We have a customer that runs its own assembly lines and pays for its own repairs. They want a small three-jaw air gripper for round parts (bushes, rings, little caps) up to 0.2 kg. It has to centre the part and grip under power both ways, because some jobs hold the outside and some hold a bore. Their fitters rebuild grippers on the bench with hand tools, so whatever wears must come out and go back that way. Reckon on 3,000 a year.

They need 4 mm of stroke on the diameter and 120 cycles a minute. At 0.5 MPa each finger must give 14 N closing and 16 N opening, measured 20 mm above the finger seat. The centre should repeat within 0.02 mm. Air can climb to 0.7 MPa and nothing may give. It works indoors at -10 to 60 °C, on a light arm: no more than 70 g, 40 mm tall to the finger seat, and inside a 40 mm circle with the jaws open, leaving out fingers and air fittings.

It goes on their existing plates and takes their existing fingers. The plate has a 17 mm spigot, 1.2 mm high, and three M3 screws on a 25 mm circle: in line with the jaws when they come from behind, midway between when they go through from the front. Two 2 mm pins stand 1.5 mm out on that circle, opposite each other, 30° off the screws. A finger saddles a rail 5 mm wide and 10 mm long, with a 2 mm cross key 10 mm from the centre when closed and an M3 screw 3 mm either side of the key. Air fittings are M3; position switches are the round 4 mm cylinder type. We turn, mill, grind and press in house, and can buy castings, mouldings, sintered parts, extrusions, sheet metal, heat treatment, coatings, seals and fixings.

The designer's answer:

**What a 20 mm finger does to the jaw**

The part weighs 2 N. Three fingers at 14 N with a friction of 0.15 hold 3 × 14 × 0.15 = 6.3 N, about three times that, so the grip figure covers the payload.

The harder load is tipping. The force acts 20 mm above the seat, which is 28 mm above the middle of the jaw's slide: 16 × 28 = 448 N·mm. The slide has to carry that with little play, and its friction eats grip.

**Keeping three jaws on one centre**

| Option | Sized for this job | Verdict |
|---|---|---|
| One small cylinder per jaw | 34 N before friction needs 68 mm², a 9.3 mm bore each | Nothing ties the jaws together, so the part is not centred |
| One piston, three bell cranks | Arms of 0.84 to 1 give the same 34 N | Three joints in series per jaw, each with play, and three pins to wear |
| One piston, plain wedge, return springs | Fewest faces | Powered one way only |
| One piston, wedge cam that pushes and pulls | One sliding joint between cam and each jaw | Chosen |

**The largest bore behind a 17 mm spigot**

The jaws fill the front, so the cylinder opens to the rear, through the recess for the 17 mm spigot. That rules out a 20 mm bore. A 12 mm bore with a 6 mm shaft closes with 42 N, or 17 N a jaw before friction; that is too near 14.

A 16 mm bore gives 201 mm² × 0.5 = 100 N opening and 173 mm² × 0.5 = 86 N closing.

The wedge stands 40° to the axis. A piston stroke of 2.55 mm moves each jaw 2.55 × tan 40° = 2.14 mm, of which play and coatings take about 0.14. Closing force before friction is 86 / 3 / 0.839 = 34 N a jaw, so 41% must survive friction. A 30° wedge would give 50 N but needs 3.7 mm of piston travel; 45° drops to 29 N.

**Hooks that a straight push can engage**

The cam has three sloping arms of T-section, with heads 3.9 × 1.2 mm. Each jaw has a matching groove with 0.06 mm of play. The front of the head spreads the jaw; its back pulls on two hooks.

The hooks reach 1.6 mm further in than the jaw's nose, and the groove is open to the front. With the jaws standing 4.3 mm out, the cam goes straight in, and its last 5.1 mm draws them home.

The worst pull is at 0.7 MPa with one jaw taking it all: 121 N / sin 40° = 188 N, or 94 N a hook. The walls beside the groove are 1.0 to 1.7 mm thick. Near the open end about 3.8 mm of slope is engaged, so bending is 94 × 1.2 / (3.8 × 1² / 6) = 180 MPa. With the corner's concentration I allow for 250 MPa, still to be tested. That calls for hardened steel.

**Slides that tip but do not wander**

Each jaw runs in a T-slot in the body. Its 4.98 mm neck guides it sideways in 5.05 mm. The flange is 8 mm wide in 8.6 mm and 3.93 mm high in 4 mm. Coatings bring the running play to about 0.04 mm. A 6 mm relief in the floor leaves the flange on two lands.

Fully open, about 7 mm of full-width flange is still in the slot, so the end reactions are 448 / 7 = 64 N. Hardened, phosphated steel runs on hard-anodised aluminium, with grease.

**One body, two rooms**

A 5.3 mm wall parts the cylinder from the cam. Bore, flat floor and shaft hole are turned in one chucking, so they share an axis. Our lathe has no face-grooving tool, so the rod seal sits in the wall itself.

Neither the cam's head nor the piston passes the 6 mm hole, so they are separate and a bolt from the rear clamps them. At 0.4 N·m it gives about 0.4 / (0.2 × 0.003) = 670 N, against a pull of 121 N.

Closed, the cam's head stops on the wall. Open, the piston's pad stops on the cylinder floor.

The body's thinnest wall round the pressure space is 1.5 mm, at the switch grooves: 0.7 × 8.5 / 1.5 = 4 MPa. The cap pushes 0.7 × 227 = 159 N on its retaining ring, or 159 / 19 = 8 MPa on the groove's shoulder. The cap itself bends with 1.24 × 0.7 × (8.5 / 2.45)² = 10 MPa, perhaps three times that at its pulling thread. 6061-T6 yields at about 240 MPa.

**Pieces and how they are made**

| Piece | Material | Process | What it asks of the shape |
|---|---|---|---|
| Body | aluminium 6061-T6 | Extruded section, turned, milled, hard anodised | Switch grooves run full length; 3,000 bodies use about 100 m |
| Jaw (3) | steel C45 | Milled, groove broached, hardened, ground, phosphated | Undercuts at the neck's root; groove is narrower than our smallest T-slot cutter |
| Cam | steel C45 | Turned, arms milled on a tilted indexer, hardened, ground, blackened | Relief behind the head for the wheel |
| Piston | aluminium 6061-T6 | Turned, hard anodised | Round throughout |
| Piston bolt | stainless steel 303 | Turned, socket broached | Drilled core under the hexagon |
| Cap | aluminium 6061-T6 | Turned, parted off, drilled, tapped, hard anodised | Pocket from one side, blind thread from the other |
| End plate | stainless steel 304 | Stamped from 0.5 mm strip | Dimpled screw seats |

**Air, switches and bought parts**

Two M3 ports lie 6.5 and 17.5 mm from the rear, with 1 mm drillings into the cylinder. At 20 mm/s the air in a drilling moves at 201 × 20 / 0.785 = 5.1 m/s. The piston seal stays between the drillings. Ramps lead it and the cap's O-ring in, so neither is pushed against a square edge.

Bought: nitrile piston seal, rod seal and two O-rings, a slit rubber magnet for the switches, a DIN 472 ring, three M2 screws and a label. The gripper has no cables; hoses go straight to the ports, and switch leads leave along the grooves.

**Building it, and stripping it on the bench**

1. Fold the rod seal into its groove.
2. Set the jaws 4.3 mm out and push the cam in.
3. Screw on the end plate, which holds cam and jaws when the body is turned over.
4. From the rear: piston with seal and magnet, bolt, cap, retaining ring.

Stripping takes circlip pliers, flat pliers, a 2.5 mm hexagon key, a cross-head screwdriver and an M2 × 10 screw. With the ring out, only air at the rear port would lift a plain cap, and that can shoot it at the fitter. So the cap has a blind M2 pulling thread, 1.2 mm deep, in its centre, where it pulls straight however the cap has turned. The pocket is only 0.5 mm deep, which leaves about 0.4 mm of metal beyond the drill's point. The screw stands 10 - 1.2 - 2.5 = 6.3 mm out of the body, where the flat pliers grip it and draw the cap. The cap's O-ring crosses the ring groove's square edge on the way out, so it is renewed each time. With bolt and cam out, a rod through the shaft hole pushes out the piston. Jaws and cam are best changed as a set, because they share the wedge's play.

**Check against the brief**

| Target | Verdict |
|---|---|
| 14 N closing, 16 N opening | To be tested. Estimates are 14–16 N and 15–17 N, so opening may fall short with poor grease. A steeper-acting 35° wedge is the first remedy; it needs 0.5 mm more piston travel |
| 0.2 kg | Met at rest, even if the fingers gave only half of 14 N; fast arm moves to be tested |
| 4 mm stroke | To be tested; about 4.0 mm with no margin, so the tolerances have to be added up first. Taking 0.1 mm off the piston's front pad would add 0.17 mm |
| 120 cycles a minute | To be tested with the customer's valve; travel takes 0.26 s of each 0.5 s |
| Repeat within 0.02 mm | To be tested; the grip takes up play the same way each time |
| 0.7 MPa | To be tested: the body wall sees only 4 MPa, but the jaw hooks need a fatigue test |
| -10 to 60 °C | Met for the nitrile seals, which serve from about -20 to 80 °C. Grease stiffens in the cold, so one has to be chosen for -10 °C and the grip tested there |
| 70 g | Met, 60 g |
| 40 mm tall, 40 mm circle | Met, 35 mm and 35.2 mm over the open flanges |
| Plate, fingers, fittings | Met: the register is 1.5 mm deep for the 1.2 mm spigot and the pin holes 2 mm for 1.5 mm; screw circle, rail, key slot and M3 threads are as asked; one pin hole is a radial slot, to take up pin spacing |
| Switches | Grooves fit, 4.2 mm for 4 mm switches; switching points to be tested |
| Hand-tool rebuild | Met: a screw and pliers draw the cap, and hand tools do the rest. A jaw change also opens the cylinder |
| 3,000 a year | Processes suit it; not costed |

The grip goes when the air goes, as there is no spring, and a falling part can hurt someone. Holding the part without air is missed. A bought double pilot-operated check valve with a hand vent on each side must sit in the hoses, close to the ports, before release. The valve has still to be chosen, and its holding time and its effect on the cycle rate have to be tested. It adds weight to the arm, and the gripper leaves only 10 g of the 70 g, so the customer must say whether the valve counts. It also keeps air in the cylinder with the supply off, so both vents must be opened before anyone works on the jaws or takes out the retaining ring. The model does not have this valve.

Two more points stay open. The jaw slots have no wipers, so grit will wear them, and a worn slot costs a new body. The customer must say whether the lines are gritty; if so, wipers have to be added. The walls beside each switch groove are thin at the front: about 0.45 mm to the screw pocket and 0.37 mm to the jaw slot. The jaw's tipping loads the wall at its slot, whose stress at 0.7 MPa must be worked out before release.

design.py (build123d, millimetres) builds the pieces and their assembly, and ends with product, the parts list, where each made piece names the folder of its shop programs. Its other words: bodies: what moves as one, the first standing still; joins: how the copies of a body hold; joints: a tree, each at 0 in the pose drawn; flexible: thin and springy; stops: copies that meet at the end of a range; couples: gears, screws, belts and cables; order: each copy with the way it comes from, and how far; show: about six seconds of the product at work; stands: false if it is held, hung or bolted down; mounted: what a wall, door or bench holds; yearly: how many are made in a year; spec: the ratings, loads, sizes and flows of such a product; aside: pushed off its place meanwhile; drives: what moves each axis; tools: tool points with their payload.

FILE: design.py
"""Three-jaw pneumatic parallel gripper: 16 mm bore, double acting, wedge cam, 4 mm stroke on the diameter.

The rear (mounting) face lies on z = 0 and the jaws are closed. Air at the rear port drives piston and cam
forward and spreads the jaws; air at the front port draws them back, and the cam's T-heads pull the jaws in.
"""

from math import cos, radians, sin, sqrt, tan

from build123d import *


# Body
BODY_D, BODY_L = 30, 32
NOSE_CHAMFER_W, NOSE_CHAMFER_H = 1.5, 1.2
LEAD_IN = 0.3
EDGE = 0.2
JAW_ANGLES = (270, 30, 150)
MOUNT_ANGLES = (90, 210, 330)
ARM_ANGLES = (0, 120, 240)  # on the cam and the end plate, from the first jaw
MOUNT_PCD = 25
MOUNT_HOLE_D, MOUNT_SINK_D = 3.4, 4
POCKET_W, POCKET_DEPTH, POCKET_EDGE = 6, 8, 0.15
GROOVE_ANGLES = (MOUNT_ANGLES[1] - 26, MOUNT_ANGLES[1] + 26)  # for round 4 mm cylinder switches
GROOVE_D, GROOVE_R, GROOVE_MOUTH, GROOVE_LIP = 4.2, 12.1, 3.3, 0.3

# Threads: size, pitch, tapping drill, countersink
M3, M3_PITCH, M3_DRILL, M3_SINK = 3, 0.5, 2.5, 3.3
M2, M2_PITCH, M2_DRILL, M2_SINK = 2, 0.4, 1.6, 4.4
DRILL_POINT = 118

# Rear face: 17 H9 register, three M3, 2 H9 pin hole and slot for ISO 2338 pins
REGISTER_D, REGISTER_DEPTH = 17, 1.5
REAR_THREAD, REAR_DRILL = 4.5, 6
PIN_D, PIN_DEPTH, PIN_DRILL_D, PIN_DRILL, PIN_ANGLE = 2, 2, 1.85, 2.6, 120
PIN_SLOT_L = 3

# Cylinder
BORE_D, BORE_END = 16, 18.2  # a flat floor; the lathe has no face-grooving tool for a boss round the rod seal
RAMP_ANGLE, SEAT_ANGLE = 20, 30  # to the axis: the ramps that close the seals, and the cap's seat
RING_GROOVE_D, RING_GROOVE_W = 17.8, 1.1  # DIN 472 for a bore of 17
MOUTH_D = 17.6  # the cap's O-ring, 17.4 as fitted, enters the register and leaves the ring groove on ramps from this size
SEAT_Z, SEAT_D = 5.25, 16.5  # a low ridge, sloped both ways, stops the cap clear of the ring groove
RAMP_Z = 7.1  # the piston seal, 16.7 as fitted, passes the rear port in the register's 17, and is closed from here
ROD_D = 6
ROD_GROOVE_D, ROD_GROOVE_W, ROD_GROOVE_Z = 8, 2, 19
CHAMBER_D, CHAMBER_Z, CHAMBER_R, CHAMBER_CORNER = 7.4, 23.5, 10.5, 2

# Ports, M3 x 0.5: angle and height of the one that opens and the one that closes
PORT_Z, PORT_PITCH = 6.5, 11
PORTS = {"open": (0, PORT_Z), "close": (300, PORT_Z + PORT_PITCH)}
SPOT_D, SPOT_DEPTH, SPOT_BLEND = 6.2, 0.5, 0.3
PORT_THREAD, PORT_DRILL, PORT_BLEED_D, PORT_BLEED = 4, 5, 1, 6.8  # depths and the drilling into the bore

# T-slots
SLOT_Z, SLOT_H = 25, 4
NECK_W = 5
SLIDE_PLAY = 0.07  # 0.04 once the hard coat and the phosphate are on
JAW_W = NECK_W - 0.02
SLOT_NECK_W = JAW_W + SLIDE_PLAY
SLOT_W = 8.6
SLOT_END_R, SLOT_CUTTER_D = 6.3, 8  # the flange room ends round, 1 short of the plate screws' threads
HOOK_ROOM_W = 6.8  # for the jaws' hooks it runs on to the centre, also 1 clear of those threads
HOOK_ROOM_BLEND = 2  # the wall between the two rooms is rounded, to clear the flank of a closed jaw
LIP_CUTTER_D = 6
LIP_CUT_Z = SLOT_Z + SLOT_H + EDGE - (LIP_CUTTER_D - SLOT_NECK_W) / 2
RELIEF_W, RELIEF_DEPTH = 6, 0.7

# Jaw: top 5 h9, cross slot 2 H9, two M3 for the user's fingers
JAW_R, JAW_L, JAW_H = 5, 10, 10
FLANGE_W, FLANGE_H, FLANGE_CHAMFER = 8, SLOT_H - SLIDE_PLAY, 0.3
KEY_W, KEY_DEPTH = 2, 2
JAW_HOLE_PITCH, JAW_THREAD, JAW_DRILL = 6, 5, 6.1
JAW_CORNER = 0.25
FINGER_L = 20  # the force is rated this far above the jaws
UNDERCUT_W, UNDERCUT_DEPTH = 0.5, 0.2
NOSE_L, NOSE_H, NOSE_CORNER = 1.4, 6.25, 0.5  # the step that lies just under the end plate's notch
THROAT_L, THROAT_H = 0.9, 1  # cut back under the nose, where the T-groove opens upward
HOOK_L, HOOK_W = 3, 6.6  # the flange's inner end reaches past the nose, so that the sinking cam catches it
HOOK_TAPER_X, HOOK_TAPER_L, HOOK_BLEND, HOOK_LEAD = -1, 1.4, 4, 0.4  # where it widens to the flange; its corners

# Wedge
WEDGE_ANGLE = 40
WEDGE_R = 7.5  # where the pushing face meets the jaw's underside
TEE_W, TEE_T, WEB_W = 3.9, 1.2, 2.2
WEDGE_PLAY = 0.06
TEE_SLOT_W, TEE_SLOT_T, TEE_SLOT_ROOT, WEB_SLOT_W = 4.6, TEE_T + WEDGE_PLAY, 0.3, 2.5
HOOK_T, HOOK_GROOVE = 1.35, 1.6
FOOT_LEAD, TEE_LEAD_L, WEB_LEAD_L = 0.5, 1.2, 2  # T-head and web taper to the arm's foot, by this much a side
JAW_OUT = 4.3  # the jaws stand so far out of the body to take the cam; anything from 3.8 to 4.6 catches
STROKE = 2.55  # moves each jaw 2 once the play of wedge and slide is taken up
RATIO = tan(radians(WEDGE_ANGLE))
JAW_STROKE = STROKE * RATIO

# Piston, from its rear pad
PISTON_Z = 6.1
PISTON_L = BORE_END - STROKE - PISTON_Z
GUIDE_D = BORE_D - 0.1  # the land between seal and magnet runs in the bore, with 0.05 of play over both hard coats
PISTON_D, PISTON_FRONT_D = 15.6, 15  # the other two lands let the air by
PAD_D, PAD_H = 9, 0.5
SEAL_GROOVE_D, SEAL_GROOVE_W, SEAL_GROOVE_Z = 11, 2, 2.2
MAGNET_BORE, MAGNET_D, MAGNET_T, MAGNET_Z, MAGNET_PLAY, MAGNET_SLIT = 11, 15.5, 2, 6, 0.2, 0.3
SPIGOT_DEPTH = 3
HEAD_BORE_D, HEAD_BORE_DEPTH, BOLT_HOLE_D = 6.1, 3.3, 3.2

# Cam, from the end of its shaft
CAM_Z = PISTON_Z + PISTON_L - SPIGOT_DEPTH
SHAFT_D, SHAFT_L, SHAFT_CHAMFER = ROD_D - 0.04, CHAMBER_Z - CAM_Z, 0.4
SHAFT_RELIEF_D, SHAFT_RELIEF_W = 5.5, 0.9
CAM_D, CAM_HEAD_L, CAM_FILLET = 15.4, 5.1, 4
CAM_THREAD, CAM_DRILL = 6, 7.5

# Piston bolt and cap, with their O-rings
CORD, CORD_GROOVE_W = 1, 1.3
BOLT_L, BOLT_HEAD_D, BOLT_HEAD_H, BOLT_RING_D, BOLT_RING_Z = 8, HEAD_BORE_D - 0.1, 4, 4.5, 0.7
BOLT_PLAIN = 1.5
SOCKET_AF, SOCKET_DEPTH, SOCKET_DRILL = 2.5, 2, 2.3
CAP_D, CAP_T, CAP_GROOVE_D, CAP_GROOVE_Z, CAP_RING_D = REGISTER_D - 0.08, 2.95, 15.4, 0.95, 15
CAP_POCKET_D, CAP_POCKET_DEPTH = 8, 0.5
CAP_PULL_THREAD, CAP_PULL_DRILL = 1.2, 1.6  # M2 in the centre, to draw the cap; blind, as air stands behind it

# Bought seals at their free sizes, and the retaining ring as it sits
LOBE_D, LOBE_SQUEEZE = 1.6, 0.2
CUP_H, CUP_LIP, CUP_SQUEEZE, CUP_HEEL = 1.7, 0.35, 0.15, 0.8
RING_T, RING_W, RING_OFFSET, RING_GAP = 1, 1.6, 0.4, 50
RING_EYE_D, RING_EYE_HOLE, RING_EYE_R, RING_EYE_ANGLE = 3.3, 1.7, 6.8, 33

# End plate in its 18 H8 recess, with ISO 7046 screws
RECESS_D, PLATE_T = 18, 0.5
PLATE_D = RECESS_D - 0.15
NOTCH_W, NOTCH_R, NOTCH_CORNER = 5.3, 3.6, 0.25
SCREW_PCD, DIMPLE_D = 12.5, 4.2
DIMPLE_H, PLATE_HOLE_D = 0.5, 2.5  # pressed seats that carry the whole cone of each head
DIMPLE_FLOOR_D = DIMPLE_D - 2 * DIMPLE_H
SCREW_THREAD, SCREW_DRILL = 5.5, 6.4  # from the front face
SCREW_L, SCREW_HEAD_D, SCREW_HEAD_H = 5, 3.8, 1.2
CROSS_L, CROSS_W, CROSS_DEPTH, CROSS_CORE, CROSS_TAPER = 2.5, 0.65, 1.1, 1.7, 18

# Type label, without its print
LABEL_W, LABEL_H, LABEL_T, LABEL_Z = 16, 10, 0.08, 1.5

BASE = (Align.CENTER, Align.CENTER, Align.MIN)
OUTWARD = (Align.MIN, Align.CENTER)


def polar(r, angle):
    return r * cos(radians(angle)), r * sin(radians(angle))


def cone_length(large, small, angle):
    """Between two diameters, at an angle to the axis."""
    return (large - small) / 2 / tan(radians(angle))


def port_plane(name):
    """The floor of a port's spot face, with its normal pointing out of the body."""
    angle, z = PORTS[name]
    return Plane((*polar(BODY_D / 2 - SPOT_DEPTH, angle), z), x_dir=(0, 0, 1), z_dir=(*polar(1, angle), 0))


def wedge_plane(x, z):
    """A pushing face through (x, 0, z): its x runs down the slope, its normal points from the cam into the jaw."""
    along, across = polar(1, WEDGE_ANGLE)
    return Plane((x, 0, z), x_dir=(across, 0, -along), z_dir=(along, 0, across))


def across_wedge(face):
    """The plane square to the slope, for a groove's section: its y points into the jaw."""
    return Plane(face.origin, x_dir=face.y_dir, z_dir=face.x_dir)


JAW_WEDGE = wedge_plane(WEDGE_R - JAW_R, 0)
CAM_WEDGE = wedge_plane(WEDGE_R, SLOT_Z - CAM_Z).offset(-WEDGE_PLAY / 2)
FOOT_X = (CAM_WEDGE.offset(-TEE_T).origin.Z - SHAFT_L) / cos(radians(WEDGE_ANGLE))  # down the slope, to where a pulling face ends
POCKET_SLOPE = [Vector(sqrt(r ** 2 - (POCKET_W / 2) ** 2), 0, z)  # where a pocket's walls cross the front chamfer: top and foot
                for r, z in ((BODY_D / 2 - NOSE_CHAMFER_W, BODY_L), (BODY_D / 2, BODY_L - NOSE_CHAMFER_H))]
PLATE_HOLES = [polar(SCREW_PCD / 2, a - JAW_ANGLES[0]) for a in MOUNT_ANGLES]


def blind_hole(d, depth, tap=0, tap_depth=0, sink=0):
    """What a drill, a tap or reamer and a countersink take away under z = 0."""
    point = d / 2 / tan(radians(DRILL_POINT / 2))
    mouth = max(tap, d) / 2
    top = [(sink / 2, 0), (mouth, mouth - sink / 2)] if sink else [(mouth, 0)]
    thread = [(mouth, -tap_depth), (d / 2, -tap_depth)] if tap else []
    with BuildPart(mode=Mode.PRIVATE) as hole:
        with BuildSketch(Plane.XZ) as half:
            Polygon((0, 0), *top, *thread, (d / 2, -depth), (0, -depth - point), align=None)
        revolve(half.sketch, Axis.Z)
    return hole.part


def body_section():
    """The extruded profile, with its two switch grooves."""
    with BuildSketch(mode=Mode.PRIVATE) as section:
        Circle(BODY_D / 2)
        with Locations(*[Rot(0, 0, a) * Pos(GROOVE_R, 0) for a in GROOVE_ANGLES]):
            Circle(GROOVE_D / 2, mode=Mode.SUBTRACT)
            Rectangle(GROOVE_D, GROOVE_MOUTH, align=OUTWARD, mode=Mode.SUBTRACT)
        fillet([v for v in section.vertices() if v.X < 0], GROOVE_LIP)
    return section.sketch


def cylinder_wall():
    """From the ring groove to the floor: the O-ring's ramp, the cap's seat, the relief at the rear port, the piston seal's ramp and the bore."""
    r, ring_end, seat_l = REGISTER_D / 2, REGISTER_DEPTH + RING_GROOVE_W, cone_length(REGISTER_D, SEAT_D, SEAT_ANGLE)
    return [(MOUTH_D / 2, ring_end), (r, ring_end + cone_length(MOUTH_D, REGISTER_D, RAMP_ANGLE)),
            (r, SEAT_Z), (SEAT_D / 2, SEAT_Z + seat_l), (r, SEAT_Z + 2 * seat_l),
            (r, RAMP_Z), (BORE_D / 2, RAMP_Z + cone_length(REGISTER_D, BORE_D, RAMP_ANGLE)), (BORE_D / 2, BORE_END)]


def spot_face():
    """What is milled away over a port, blended into its floor at z = 0."""
    with BuildPart(mode=Mode.PRIVATE) as spot:
        Cylinder(SPOT_D / 2, 2 * SPOT_DEPTH, align=BASE)
        fillet(spot.edges().sort_by(Axis.Z)[0], SPOT_BLEND)
    return spot.part


def make_body():
    r, c = BODY_D / 2, LEAD_IN
    at_jaws = [Rot(0, 0, a) for a in JAW_ANGLES]
    at_mounts = [Rot(0, 0, a) for a in MOUNT_ANGLES]
    ring_end, groove_end = REGISTER_DEPTH + RING_GROOVE_W, ROD_GROOVE_Z + ROD_GROOVE_W
    with BuildPart() as body:
        extrude(body_section(), BODY_L)

        # Turned edges
        with BuildSketch(Plane.XZ):
            Polygon((r - NOSE_CHAMFER_W, BODY_L), (r + NOSE_CHAMFER_W, BODY_L - 2 * NOSE_CHAMFER_H), (r + NOSE_CHAMFER_W, BODY_L), align=None)
            Polygon((r - EDGE, 0), (r + EDGE, 0), (r + EDGE, 2 * EDGE), align=None)
        revolve(axis=Axis.Z, mode=Mode.SUBTRACT)

        # Register, ring groove, cylinder, rod seal groove, cam chamber and plate recess
        with BuildSketch(Plane.XZ):
            Polygon(
                (0, 0), (MOUTH_D / 2, 0), (REGISTER_D / 2, cone_length(MOUTH_D, REGISTER_D, SEAT_ANGLE)), (REGISTER_D / 2, REGISTER_DEPTH),
                (RING_GROOVE_D / 2, REGISTER_DEPTH), (RING_GROOVE_D / 2, ring_end), *cylinder_wall(),
                (ROD_D / 2 + c, BORE_END), (ROD_D / 2, BORE_END + c),
                (ROD_D / 2, ROD_GROOVE_Z), (ROD_GROOVE_D / 2, ROD_GROOVE_Z), (ROD_GROOVE_D / 2, groove_end),
                (ROD_D / 2, groove_end), (ROD_D / 2, CHAMBER_Z - c), (ROD_D / 2 + c, CHAMBER_Z),
                (CHAMBER_D / 2, CHAMBER_Z), (CHAMBER_D / 2, BODY_L - PLATE_T), (RECESS_D / 2, BODY_L - PLATE_T),
                (RECESS_D / 2, BODY_L), (0, BODY_L), align=None)
        revolve(axis=Axis.Z, mode=Mode.SUBTRACT)

        # T-slots: neck, room for flange and hooks, floor relief and the chamfers under the lips
        with BuildSketch(Plane.XY.offset(SLOT_Z)):
            with Locations(*at_jaws):
                Rectangle(BODY_D, SLOT_NECK_W, align=OUTWARD)
        extrude(amount=BODY_L - SLOT_Z, mode=Mode.SUBTRACT)
        with BuildSketch(Plane.XY.offset(SLOT_Z)) as room:
            with Locations(*[place * Pos(SLOT_END_R - SLOT_CUTTER_D / 2, 0) for place in at_jaws]):
                RectangleRounded(BODY_D, SLOT_W, SLOT_CUTTER_D / 2, align=OUTWARD)
            with Locations(*at_jaws):
                Rectangle(SLOT_END_R, HOOK_ROOM_W, align=OUTWARD)
            fillet(room.vertices().sort_by_distance((0, 0, 0))[3:9], HOOK_ROOM_BLEND)
        extrude(amount=SLOT_H, mode=Mode.SUBTRACT)
        with BuildSketch(Plane.XY.offset(SLOT_Z)):
            with Locations(*[place * Pos(SLOT_END_R + r / 2, 0) for place in at_jaws]):
                SlotCenterToCenter(r, RELIEF_W)
        extrude(amount=-RELIEF_DEPTH, mode=Mode.SUBTRACT)
        for place in at_jaws:
            with BuildSketch(place * Pos(0, 0, LIP_CUT_Z) * Plane.YZ.location):
                Trapezoid(LIP_CUTTER_D, (LIP_CUTTER_D - SLOT_NECK_W) / 2 + EDGE, 45, align=(Align.CENTER, Align.MIN))
            extrude(amount=BODY_D, mode=Mode.SUBTRACT)

        # Room for the cam's arms
        with BuildSketch(Plane.XY.offset(CHAMBER_Z)):
            with Locations(*at_jaws):
                RectangleRounded(CHAMBER_R, SLOT_NECK_W, CHAMBER_CORNER, align=OUTWARD)
        extrude(amount=SLOT_Z - CHAMBER_Z, mode=Mode.SUBTRACT)

        # Through holes for M3 mounting screws, in pockets that are open to the side
        for z, depth, taper in ((BODY_L - POCKET_DEPTH, POCKET_DEPTH, 0), (BODY_L - POCKET_EDGE, POCKET_EDGE, -45)):
            with BuildSketch(Plane.XY.offset(z)):
                with Locations(*[place * Pos(MOUNT_PCD / 2 + POCKET_W / 2, 0) for place in at_mounts]):
                    SlotCenterToCenter(POCKET_W, POCKET_W)
            extrude(amount=depth, taper=taper, mode=Mode.SUBTRACT)
        top, foot = POCKET_SLOPE
        for place in at_mounts:  # the broken edge runs on down the front chamfer
            with BuildSketch(place * Plane(top, x_dir=(0, 1, 0), z_dir=foot - top).location):
                Trapezoid(POCKET_W + 6 * POCKET_EDGE, 4 * POCKET_EDGE, 45, rotation=180)
            extrude(amount=2 * NOSE_CHAMFER_W, both=True, mode=Mode.SUBTRACT)
        with Locations(*[(*polar(MOUNT_PCD / 2, a), BODY_L - POCKET_DEPTH) for a in MOUNT_ANGLES]):
            CounterSinkHole(MOUNT_HOLE_D / 2, MOUNT_SINK_D / 2, counter_sink_angle=90)

        # Plate screws
        with Locations(*[(*polar(SCREW_PCD / 2, a), BODY_L - PLATE_T) for a in MOUNT_ANGLES]):
            add(blind_hole(M2_DRILL, SCREW_DRILL - PLATE_T, M2, SCREW_THREAD - PLATE_T, M2_SINK), mode=Mode.SUBTRACT)

        # Rear threads, pin hole and pin slot
        with Locations(*[Pos(*polar(MOUNT_PCD / 2, a)) * Rot(180, 0, 0) for a in JAW_ANGLES]):
            add(blind_hole(M3_DRILL, REAR_DRILL, M3, REAR_THREAD, M3_SINK), mode=Mode.SUBTRACT)
        with Locations(Pos(*polar(MOUNT_PCD / 2, PIN_ANGLE)) * Rot(180, 0, 0)):
            add(blind_hole(PIN_DRILL_D, PIN_DRILL, PIN_D, PIN_DEPTH, PIN_D + 2 * EDGE), mode=Mode.SUBTRACT)
        with BuildSketch():
            with Locations(polar(-MOUNT_PCD / 2, PIN_ANGLE)):
                SlotOverall(PIN_SLOT_L, PIN_D, rotation=PIN_ANGLE)
        extrude(amount=PIN_DEPTH, mode=Mode.SUBTRACT)

        # Ports
        with Locations(*[port_plane(name) for name in PORTS]):
            add(spot_face(), mode=Mode.SUBTRACT)
            add(blind_hole(M3_DRILL, PORT_DRILL, M3, PORT_THREAD, M3_SINK), mode=Mode.SUBTRACT)
            add(blind_hole(PORT_BLEED_D, PORT_BLEED), mode=Mode.SUBTRACT)
    return body.part


def flange_side():
    """One side of a jaw's flange in plan, from the hook's tip outward."""
    return [(-HOOK_L, HOOK_W / 2 - HOOK_LEAD), (HOOK_LEAD - HOOK_L, HOOK_W / 2), (HOOK_TAPER_X, HOOK_W / 2), (HOOK_TAPER_X + HOOK_TAPER_L, FLANGE_W / 2)]


def tee_groove():
    """The section of a jaw's groove, below its pushing face, with a radius at each root."""
    with BuildSketch(mode=Mode.PRIVATE) as groove:
        RectangleRounded(TEE_SLOT_W, TEE_SLOT_T, TEE_SLOT_ROOT, align=(Align.CENTER, Align.MAX))
        Rectangle(WEB_SLOT_W, TEE_SLOT_T + HOOK_GROOVE, align=(Align.CENTER, Align.MAX))
    return groove.sketch


def make_jaw():
    """x runs outward from the inner end of the top; z = 0 is the underside."""
    boss_l, key_z = (JAW_L - KEY_W) / 2, JAW_H - KEY_DEPTH
    with BuildPart() as jaw:
        # Flange; its inner end is narrowed and chamfered to enter the slot
        with BuildSketch(Plane.YZ.offset(-HOOK_L)) as flange:
            Rectangle(FLANGE_W, FLANGE_H, align=(Align.CENTER, Align.MIN))
            chamfer(flange.vertices(), FLANGE_CHAMFER)
        extrude(amount=HOOK_L + JAW_L)
        chamfer(jaw.edges().group_by(Axis.X)[0].sort_by(Axis.Z)[-1], LEAD_IN)
        with BuildSketch() as side:
            Polygon(*flange_side(), (-HOOK_L, FLANGE_W / 2), align=None)
            fillet(side.vertices().sort_by_distance((HOOK_TAPER_X, HOOK_W / 2, 0))[0], HOOK_BLEND)
            mirror(about=Plane.XZ)
        extrude(amount=FLANGE_H, dir=(0, 0, 1), mode=Mode.SUBTRACT)

        # Nose, whose round corners lead the neck into its slot; neck; and the two bosses beside the cross slot
        for start, length, z0, z1, corner in (
                (-NOSE_L, NOSE_L + boss_l, FLANGE_H, NOSE_H, NOSE_CORNER), (0, JAW_L, FLANGE_H, key_z, JAW_CORNER),
                (0, boss_l, key_z, JAW_H, JAW_CORNER), (JAW_L - boss_l, boss_l, key_z, JAW_H, JAW_CORNER)):
            with BuildSketch(Plane.XY.offset(z0)):
                with Locations((start, 0)):
                    RectangleRounded(length, JAW_W, corner, align=OUTWARD)
            extrude(amount=z1 - z0)
        chamfer(jaw.edges().group_by(Axis.Z)[-1], EDGE)

        # Grinding undercuts at the root of the neck
        with Locations(*[(JAW_L / 2, side * JAW_W / 2, FLANGE_H) for side in (1, -1)]):
            Box(2 * JAW_L, 2 * UNDERCUT_DEPTH, UNDERCUT_W, align=BASE, mode=Mode.SUBTRACT)

        # Throat under the nose
        with Locations((THROAT_L - NOSE_L, 0, FLANGE_H)):
            Box(NOSE_L, FLANGE_W, THROAT_H, align=(Align.MAX, Align.CENTER, Align.MIN), mode=Mode.SUBTRACT)

        # Sloping T-groove for an arm of the cam, and the hooks' inner face
        with BuildSketch(across_wedge(JAW_WEDGE)):
            add(tee_groove())
            with Locations((0, -TEE_SLOT_T - HOOK_T)):
                Rectangle(2 * FLANGE_W, JAW_H, align=(Align.CENTER, Align.MAX))
        extrude(amount=JAW_L, both=True, mode=Mode.SUBTRACT)

        with Locations(*[((JAW_L + side * JAW_HOLE_PITCH) / 2, 0, JAW_H) for side in (1, -1)]):
            add(blind_hole(M3_DRILL, JAW_DRILL, M3, JAW_THREAD, M3_SINK), mode=Mode.SUBTRACT)
    return jaw.part


def cam_outline():
    """The head from the front: three arms that pass through the necks of the T-slots, tapered at their ends."""
    r, half = CAM_D / 2, TEE_W / 2
    with BuildSketch(mode=Mode.PRIVATE) as star:
        with Locations(*[Rot(0, 0, a) for a in ARM_ANGLES]):
            Polygon((0, -half), (r - TEE_LEAD_L, -half), (r, FOOT_LEAD - half), (r, half - FOOT_LEAD), (r - TEE_LEAD_L, half), (0, half), align=None)
        fillet(star.vertices().sort_by_distance((0, 0, 0))[:3], CAM_FILLET)
    return star.sketch


def make_cam():
    """Shaft and three sloping arms of T-section"""
    r, relief_z, tip = SHAFT_D / 2, SHAFT_L - SHAFT_RELIEF_W, SHAFT_L + CAM_HEAD_L
    with BuildPart() as cam:
        with BuildSketch(Plane.XZ):
            Polygon((0, 0), (r - SHAFT_CHAMFER / 2, 0), (r, SHAFT_CHAMFER), (r, relief_z), (SHAFT_RELIEF_D / 2, relief_z), (SHAFT_RELIEF_D / 2, SHAFT_L),
                    (CAM_D / 2 - LEAD_IN, SHAFT_L), (CAM_D / 2, SHAFT_L + LEAD_IN), (CAM_D / 2, tip), (0, tip), align=None)
        revolve(axis=Axis.Z)
        with BuildSketch(Plane.XY.offset(SHAFT_L)):
            Circle(CAM_D)
            add(cam_outline(), mode=Mode.SUBTRACT)
        extrude(amount=CAM_HEAD_L, mode=Mode.SUBTRACT)

        # Each arm: its pushing face, and a groove in each side for the jaw's hooks
        for angle in ARM_ANGLES:
            face = Plane(Rot(0, 0, angle) * CAM_WEDGE.location)
            with BuildSketch(face):
                Rectangle(CAM_D, 2 * TEE_W)
            extrude(amount=CAM_HEAD_L, mode=Mode.SUBTRACT)
            with BuildSketch(face.offset(-TEE_T)):
                Polygon((-CAM_D / 2, WEB_W / 2), (FOOT_X - WEB_LEAD_L, WEB_W / 2), (FOOT_X + WEB_LEAD_L / 2, WEB_W / 2 - 1.5 * FOOT_LEAD),
                        (FOOT_X + WEB_LEAD_L / 2, TEE_W), (-CAM_D / 2, TEE_W), align=None)
                mirror(about=Plane.XZ)
            extrude(amount=HOOK_GROOVE, dir=-face.z_dir, mode=Mode.SUBTRACT)

        with Locations(Rot(180, 0, 0)):
            add(blind_hole(M3_DRILL, CAM_DRILL, M3, CAM_THREAD, M3_SINK), mode=Mode.SUBTRACT)
    return cam.part


def make_piston():
    """Seal groove to the rear, guide land, magnet groove to the front, and a pad on each face"""
    r, guide, front, c = PISTON_D / 2, GUIDE_D / 2, PISTON_FRONT_D / 2, LEAD_IN
    seal_end, magnet_end = SEAL_GROOVE_Z + SEAL_GROOVE_W, MAGNET_Z + MAGNET_T + MAGNET_PLAY
    rim_end, spigot_z = PISTON_L - PAD_H, PISTON_L - SPIGOT_DEPTH
    with BuildPart() as piston:
        with BuildSketch(Plane.XZ):
            Polygon(
                (HEAD_BORE_D / 2 + c, 0), (PAD_D / 2, 0), (PAD_D / 2 + PAD_H, PAD_H), (r - c, PAD_H), (r, PAD_H + c),
                (r, SEAL_GROOVE_Z), (SEAL_GROOVE_D / 2, SEAL_GROOVE_Z), (SEAL_GROOVE_D / 2, seal_end), (guide, seal_end),
                (guide, MAGNET_Z - c), (r, MAGNET_Z), (MAGNET_BORE / 2, MAGNET_Z), (MAGNET_BORE / 2, magnet_end), (front, magnet_end),
                (front, rim_end - c), (front - c, rim_end), (PAD_D / 2 + PAD_H, rim_end), (PAD_D / 2, PISTON_L),
                (ROD_D / 2 + c, PISTON_L), (ROD_D / 2, PISTON_L - c), (ROD_D / 2, spigot_z),
                (BOLT_HOLE_D / 2, spigot_z), (BOLT_HOLE_D / 2, HEAD_BORE_DEPTH), (HEAD_BORE_D / 2, HEAD_BORE_DEPTH),
                (HEAD_BORE_D / 2, 2 * c), align=None)
        revolve(axis=Axis.Z)
    return piston.part


def make_piston_bolt():
    """M3, with an O-ring groove round its head; z = 0 is the face that bears"""
    r, c, ring_end = BOLT_HEAD_D / 2, LEAD_IN, BOLT_RING_Z + CORD_GROOVE_W
    with BuildPart() as bolt:
        with BuildSketch(Plane.XZ):
            Polygon((0, -BOLT_L), (M3 / 2 - c, -BOLT_L), (M3 / 2, c - BOLT_L), (M3 / 2, 0), (r - EDGE, 0), (r, EDGE),
                    (r, BOLT_RING_Z), (BOLT_RING_D / 2, BOLT_RING_Z), (BOLT_RING_D / 2, ring_end), (r, ring_end),
                    (r, BOLT_HEAD_H - c), (r - c, BOLT_HEAD_H), (0, BOLT_HEAD_H), align=None)
        revolve(axis=Axis.Z)
        with Locations((0, 0, BOLT_HEAD_H)):
            add(blind_hole(SOCKET_AF, SOCKET_DRILL), mode=Mode.SUBTRACT)
        with BuildSketch(Plane.XY.offset(BOLT_HEAD_H)):
            RegularPolygon(SOCKET_AF / 2, 6, major_radius=False)
        extrude(amount=-SOCKET_DEPTH, mode=Mode.SUBTRACT)
    return bolt.part


def make_cap():
    """Closes the cylinder; its cone leads it in and stops on the seat, its pocket clears the bolt's head"""
    r, groove_end = CAP_D / 2, CAP_GROOVE_Z + CORD_GROOVE_W
    with BuildPart() as cap:
        with BuildSketch(Plane.XZ):
            Polygon((0, 0), (r - EDGE, 0), (r, EDGE), (r, CAP_GROOVE_Z), (CAP_GROOVE_D / 2, CAP_GROOVE_Z), (CAP_GROOVE_D / 2, groove_end),
                    (r, groove_end), (r, CAP_T - cone_length(CAP_D, SEAT_D, SEAT_ANGLE)), (SEAT_D / 2, CAP_T), (0, CAP_T), align=None)
        revolve(axis=Axis.Z)
        with Locations((0, 0, CAP_T)):
            Hole(CAP_POCKET_D / 2, CAP_POCKET_DEPTH)
        with Locations(Rot(180, 0, 0)):
            add(blind_hole(M2_DRILL, CAP_PULL_DRILL, M2, CAP_PULL_THREAD, M2 + EDGE), mode=Mode.SUBTRACT)
    return cap.part


def plate_outline():
    """A disc with a notch for each jaw; the first notch points along x."""
    with BuildSketch(mode=Mode.PRIVATE) as outline:
        Circle(PLATE_D / 2)
        with Locations(*[Rot(0, 0, a) * Pos(NOTCH_R, 0) for a in ARM_ANGLES]):
            RectangleRounded(PLATE_D, NOTCH_W, NOTCH_CORNER, align=OUTWARD, mode=Mode.SUBTRACT)
        fillet(outline.vertices().sort_by_distance((0, 0, 0))[-6:], NOTCH_CORNER)
    return outline.sketch


def make_end_plate():
    with BuildPart() as plate:
        extrude(plate_outline(), PLATE_T)
        with Locations(*[(x, y, -DIMPLE_H) for x, y in PLATE_HOLES]):
            Cone(DIMPLE_FLOOR_D / 2, DIMPLE_D / 2, DIMPLE_H, align=BASE)
        with Locations(*[(x, y, PLATE_T) for x, y in PLATE_HOLES]):
            CounterSinkHole(PLATE_HOLE_D / 2, DIMPLE_D / 2, counter_sink_angle=90)
    return plate.part


def make_label():
    """Lies on the body's side, from x round toward y."""
    r = BODY_D / 2
    with BuildPart() as label:
        with BuildSketch(Plane.XZ):
            with Locations((r, 0)):
                Rectangle(LABEL_T, LABEL_H, align=(Align.MIN, Align.MIN))
        revolve(axis=Axis.Z, revolution_arc=LABEL_W / radians(r))
    return label.part


def make_plate_screw():
    """ISO 7046 M2 x 5; z = 0 is the top of the head."""
    r, rim = SCREW_HEAD_D / 2, SCREW_HEAD_H - (SCREW_HEAD_D - M2) / 2
    with BuildPart() as screw:
        with BuildSketch(Plane.XZ):
            Polygon((0, 0), (r, 0), (r, -rim), (M2 / 2, -SCREW_HEAD_H), (M2 / 2, EDGE - SCREW_L),
                    (M2 / 2 - EDGE, -SCREW_L), (0, -SCREW_L), align=None)
        revolve(axis=Axis.Z)
        for plane in (Plane.XZ, Plane.YZ):
            with BuildSketch(plane):
                Polygon((-CROSS_L / 2, 0), (-CROSS_W / 2, -CROSS_DEPTH), (CROSS_W / 2, -CROSS_DEPTH), (CROSS_L / 2, 0), align=None)
            extrude(amount=CROSS_W / 2, both=True, mode=Mode.SUBTRACT)
        with BuildSketch():
            RegularPolygon(CROSS_CORE / 2, 4)
        extrude(amount=-CROSS_DEPTH, taper=CROSS_TAPER, mode=Mode.SUBTRACT)
    return screw.part


def make_retaining_ring():
    """DIN 472 17 x 1 as it sits in its groove"""
    r = RING_GROOVE_D / 2
    eyes = [polar(RING_EYE_R, side * RING_EYE_ANGLE) for side in (1, -1)]
    with BuildPart() as ring:
        with BuildSketch():
            Circle(r)
            with Locations((RING_OFFSET, 0)):
                Circle(r - RING_W, mode=Mode.SUBTRACT)
            Polygon((0, 0), polar(2 * r, -RING_GAP / 2), polar(2 * r, RING_GAP / 2), align=None, mode=Mode.SUBTRACT)
            with Locations(*eyes):
                Circle(RING_EYE_D / 2)
                Circle(RING_EYE_HOLE / 2, mode=Mode.SUBTRACT)
        extrude(amount=RING_T)
    return ring.part


def make_o_ring(bore):
    with BuildPart() as ring:
        Torus((bore + CORD) / 2, CORD / 2)
    return ring.part


def make_piston_seal():
    """Two lobes, one on the groove's floor and one on the bore"""
    reach = LOBE_D / 2 - LOBE_SQUEEZE
    with BuildPart() as seal:
        with BuildSketch(Plane.XZ):
            with Locations((SEAL_GROOVE_D / 2 + reach, 0), (BORE_D / 2 - reach, 0)):
                Circle(LOBE_D / 2)
        revolve(axis=Axis.Z)
    return seal.part


def make_rod_seal():
    """U-cup; its lips, at z = 0, face the cylinder"""
    inner, outer = ROD_D / 2, ROD_GROOVE_D / 2
    lip_in, lip_out, middle = inner - CUP_SQUEEZE, outer + CUP_SQUEEZE, (inner + outer) / 2
    with BuildPart() as seal:
        with BuildSketch(Plane.XZ):
            Polygon((lip_in, 0), (lip_in + CUP_LIP, 0), (middle, CUP_H - CUP_HEEL), (lip_out - CUP_LIP, 0), (lip_out, 0),
                    (outer, CUP_H - CUP_HEEL), (outer, CUP_H), (inner, CUP_H), (inner, CUP_H - CUP_HEEL), align=None)
        revolve(axis=Axis.Z)
    return seal.part


def make_magnet():
    """Rubber magnet ring for the cylinder switches, slit so that it opens over the piston"""
    with BuildPart() as magnet:
        with BuildSketch():
            Circle(MAGNET_D / 2)
            Circle(MAGNET_BORE / 2, mode=Mode.SUBTRACT)
            Rectangle(MAGNET_D, MAGNET_SLIT, align=OUTWARD, mode=Mode.SUBTRACT)
        extrude(amount=MAGNET_T)
    return magnet.part


# Places in the assembly
CAP_Z = REGISTER_DEPTH + RING_T  # the air holds the cap back on the ring, about 0.2 off its seat
SCREW_Z = BODY_L + SCREW_HEAD_H - (DIMPLE_D - M2) / 2
BOLT_Z = PISTON_Z + HEAD_BORE_DEPTH
LABEL_START = PORTS["close"][0] - LABEL_W / radians(BODY_D)
JAWS = [f"Jaw-{k}" for k in (1, 2, 3)]
SCREWS = [f"Plate screw-{k}" for k in (1, 2, 3)]
REAR, FRONT = [0, 0, -1], [0, 0, 1]
GRIP_Z = SLOT_Z + JAW_H + FINGER_L


def outward(angle, length=1):
    return [*polar(length, angle), 0]


def thread(male, d, pitch, start, end):
    return {"male": male, "d": d, "pitch": pitch, "from": list(start), "to": list(end)}


def air(port):
    """From just inside a port's mouth to the room that it fills."""
    angle, z = PORTS[port]
    room_z = {"open": (CAP_Z + CAP_T + PISTON_Z + PAD_H) / 2, "close": z}[port]
    return {"of": "air", "bar": 6, "in": [*polar(BODY_D / 2 - 2, angle), z], "out": [*polar(BORE_D / 2 - 1.5, angle + 180), room_z], "bore": 0.8}

if __name__ == "__main__":
    jaw, screw = make_jaw(), make_plate_screw()
    assembly = Compound(children=[
        Location() * make_body(),  # Body-1
        *[Rot(0, 0, a) * Pos(JAW_R, 0, SLOT_Z) * jaw for a in JAW_ANGLES],  # Jaw
        Pos(0, 0, CAM_Z) * Rot(0, 0, JAW_ANGLES[0]) * make_cam(),  # Cam-1
        Pos(0, 0, PISTON_Z) * make_piston(),  # Piston-1
        Pos(0, 0, BOLT_Z) * Rot(180, 0, 0) * make_piston_bolt(),  # Piston bolt-1
        Pos(0, 0, BOLT_Z - BOLT_RING_Z - CORD_GROOVE_W / 2) * make_o_ring(BOLT_RING_D),  # Bolt O-ring-1
        Pos(0, 0, PISTON_Z + SEAL_GROOVE_Z + SEAL_GROOVE_W / 2) * make_piston_seal(),  # Piston seal-1
        Pos(0, 0, PISTON_Z + MAGNET_Z) * make_magnet(),  # Magnet-1
        Pos(0, 0, ROD_GROOVE_Z + ROD_GROOVE_W - CUP_H) * make_rod_seal(),  # Rod seal-1
        Pos(0, 0, CAP_Z) * make_cap(),  # Cap-1
        Pos(0, 0, CAP_Z + CAP_GROOVE_Z + CORD_GROOVE_W / 2) * make_o_ring(CAP_RING_D),  # Cap O-ring-1
        Pos(0, 0, CAP_Z - RING_T) * make_retaining_ring(),  # Retaining ring-1
        Pos(0, 0, BODY_L - PLATE_T) * Rot(0, 0, JAW_ANGLES[0]) * make_end_plate(),  # End plate-1
        *[Pos(*polar(SCREW_PCD / 2, a), SCREW_Z) * screw for a in MOUNT_ANGLES],  # Plate screw
        Pos(0, 0, LABEL_Z) * Rot(0, 0, LABEL_START) * make_label(),  # Label-1
    ])

product = {
    "name": "Three-jaw pneumatic parallel gripper, 16 mm bore",
    "yearly": 3000,
    "pieces": {
        "Body": {"folder": "body", "material": "aluminium 6061-T6", "finish": "anodised aluminium",
                 "threads": [thread(False, M2, M2_PITCH, (*polar(SCREW_PCD / 2, a), BODY_L - PLATE_T), (*polar(SCREW_PCD / 2, a), BODY_L - SCREW_THREAD)) for a in MOUNT_ANGLES]},
        "Jaw": {"folder": "jaw", "material": "steel C45", "finish": "#767675 phosphated steel"},
        "Cam": {"folder": "cam", "material": "steel C45", "finish": "blackened steel",
                "threads": [thread(False, M3, M3_PITCH, (0, 0, 0), (0, 0, CAM_THREAD))]},
        "Piston": {"folder": "piston", "material": "aluminium 6061-T6", "finish": "anodised aluminium"},
        "Piston bolt": {"folder": "piston_bolt", "material": "stainless steel 303", "finish": "stainless steel",
                        "threads": [thread(True, M3, M3_PITCH, (0, 0, -BOLT_PLAIN), (0, 0, -BOLT_L))]},
        "Cap": {"folder": "cap", "material": "aluminium 6061-T6", "finish": "anodised aluminium"},
        "End plate": {"folder": "end_plate", "material": "stainless steel 304", "finish": "polished stainless steel"},
        "Plate screw": {"bought": "countersunk cross-recess screw ISO 7046 M2x5 A2", "material": "stainless steel 304", "finish": "stainless steel", "grams": 0.13,
                        "threads": [thread(True, M2, M2_PITCH, (0, 0, -SCREW_HEAD_H), (0, 0, -SCREW_L))]},
        "Retaining ring": {"bought": "internal circlip DIN 472 17x1, nickel plated", "material": "spring steel", "finish": "nickel", "grams": 0.6, "flexible": True},
        "Piston seal": {"bought": "two-lobed pneumatic piston seal 16 x 11 x 1.6 NBR 70", "material": "rubber NBR", "finish": "black rubber", "grams": 0.2},
        "Rod seal": {"bought": "U-cup pneumatic rod seal 6 x 8 x 1.7 NBR 70", "material": "rubber NBR", "finish": "black rubber", "grams": 0.04},
        "Cap O-ring": {"bought": f"ORING {CAP_RING_D}x{CORD}", "material": "rubber NBR"},
        "Bolt O-ring": {"bought": f"ORING {BOLT_RING_D}x{CORD}", "material": "rubber NBR"},
        # The magnet is nitrile filled with ferrite
        "Magnet": {"bought": f"slit rubber magnet ring {MAGNET_D} x {MAGNET_BORE} x {MAGNET_T}, axially magnetised", "material": "rubber NBR", "finish": "#3a3330 rubber", "grams": 0.7},
        "Label": {"bought": "self-adhesive polyester label 16 x 10", "material": "PET", "finish": "#f0f1f4 plastic", "grams": 0.02, "flexible": True},
    },
    "bodies": {
        "body": ["Body-1"],
        "piston": ["Piston-1", "Cam-1", "Piston bolt-1", "Bolt O-ring-1", "Piston seal-1", "Magnet-1"],
        **{f"jaw {k}": [copy] for k, copy in enumerate(JAWS, 1)},
    },
    "joins": [["Label-1", "Body-1", "glue"], ["Piston bolt-1", "Cam-1", "glue"], *[[screw, "Body-1", "glue"] for screw in SCREWS]],
    "joints": [
        {"name": "piston", "type": "slide", "on": "body", "moves": "piston", "at": [0, 0, BORE_END], "axis": FRONT, "range": [0, STROKE]},
        *[{"name": f"jaw {k}", "type": "slide", "on": "body", "moves": f"jaw {k}", "at": [*polar(JAW_R + JAW_L / 2, a), SLOT_Z + SLOT_H / 2],
           "axis": outward(a), "range": [0, JAW_STROKE]} for k, a in enumerate(JAW_ANGLES, 1)],
    ],
    "stops": [{"joint": "piston", "at": 0, "between": ["Cam-1", "Body-1"]},
              {"joint": "piston", "at": STROKE, "between": ["Piston-1", "Body-1"]}],
    "couples": [{"follows": f"jaw {k}", "drive": "piston", "ratio": RATIO, "between": [copy, "Cam-1"]} for k, copy in enumerate(JAWS, 1)],
    # Air at 0.5 MPa gives 100 N opening and 86 N closing, at 0.6 MPa 103 N closing. There is no wiring:
    # the 5/2 valve, the stop circuit and any switches in the grooves are the machine's.
    "drives": [{"joint": "piston", "by": ["Body-1", "Piston-1"], "rated": 86, "peak": 103, "speed": 20}],
    # The three jaws carry the part between them; it is listed on the first
    "tools": [{"on": "Jaw-1", "at": [0, 0, GRIP_Z], "payload_kg": 0.2}],
    "order": [
        {"put": ["Body-1"]},
        {"put": ["Rod seal-1"], "from": REAR, "travel": 24},  # folded to pass the rod hole
        *[{"put": [copy], "from": outward(a), "travel": 15} for copy, a in zip(JAWS, JAW_ANGLES)],
        # The jaws stand JAW_OUT out. The cam's feet pass their noses and land on their hooks, and its last 5.1 draws them home.
        {"put": ["Cam-1"], "from": FRONT, "travel": 25, "aside": {copy: outward(a, JAW_OUT) for copy, a in zip(JAWS, JAW_ANGLES)}},
        # The plate keeps cam and jaws in when the body is turned over.
        {"put": ["End plate-1"], "from": FRONT, "travel": 6},
        {"put": SCREWS, "from": FRONT, "travel": 9},
        {"group": "piston", "steps": [{"put": ["Piston-1"]}, {"put": ["Magnet-1"], "from": FRONT, "travel": 6}, {"put": ["Piston seal-1"], "from": REAR, "travel": 5}]},
        {"put": ["@piston"], "from": REAR, "travel": 18},
        {"group": "bolt", "steps": [{"put": ["Piston bolt-1"]}, {"put": ["Bolt O-ring-1"], "from": FRONT, "travel": 11}]},
        {"put": ["@bolt"], "from": REAR, "travel": 20},
        {"group": "cap", "steps": [{"put": ["Cap-1"]}, {"put": ["Cap O-ring-1"], "from": FRONT, "travel": 4}]},
        {"put": ["@cap"], "from": REAR, "travel": 8},
        {"put": ["Retaining ring-1"], "from": REAR, "travel": 5},
        {"put": ["Label-1"], "from": outward(PORTS["close"][0]), "travel": 5},
    ],
    "show": [{"move": {"piston": place}, "seconds": seconds} for place, seconds in (
        (STROKE, 1), (STROKE, 0.4), (STROKE / 4, 0.8), (STROKE / 4, 0.6), (STROKE, 0.7), *[(0, 0.25), (STROKE, 0.25)] * 2, (STROKE, 0.4), (0, 1.1))],
    "stands": False,
    "mounted": ["Body-1"],
    "spec": {
        "size": [None, None, SLOT_Z + JAW_H],
        "grams": 60,
        "mates": [["Body-1", "M3"], ["Body-1", "PCD 25"], ["Jaw-1", "M3"]],
        "work": [{"drive": "piston", "by": "fluid", "out": f"jaw {k}", "travel": 2, "newtons": grip, "rated": thrust}
                 for k in (1, 2, 3) for grip, thrust in ((14, 86), (16, 100))],
        "loads": [{"in": "Body-1", "bar": 7},
                  *[{"on": copy, "newtons": 16, "way": outward(a), "at": [*polar(JAW_R + JAW_L / 2, a), GRIP_Z]} for copy, a in zip(JAWS, JAW_ANGLES)]],
        "flows": [air("open"), air("close")],
    },
}
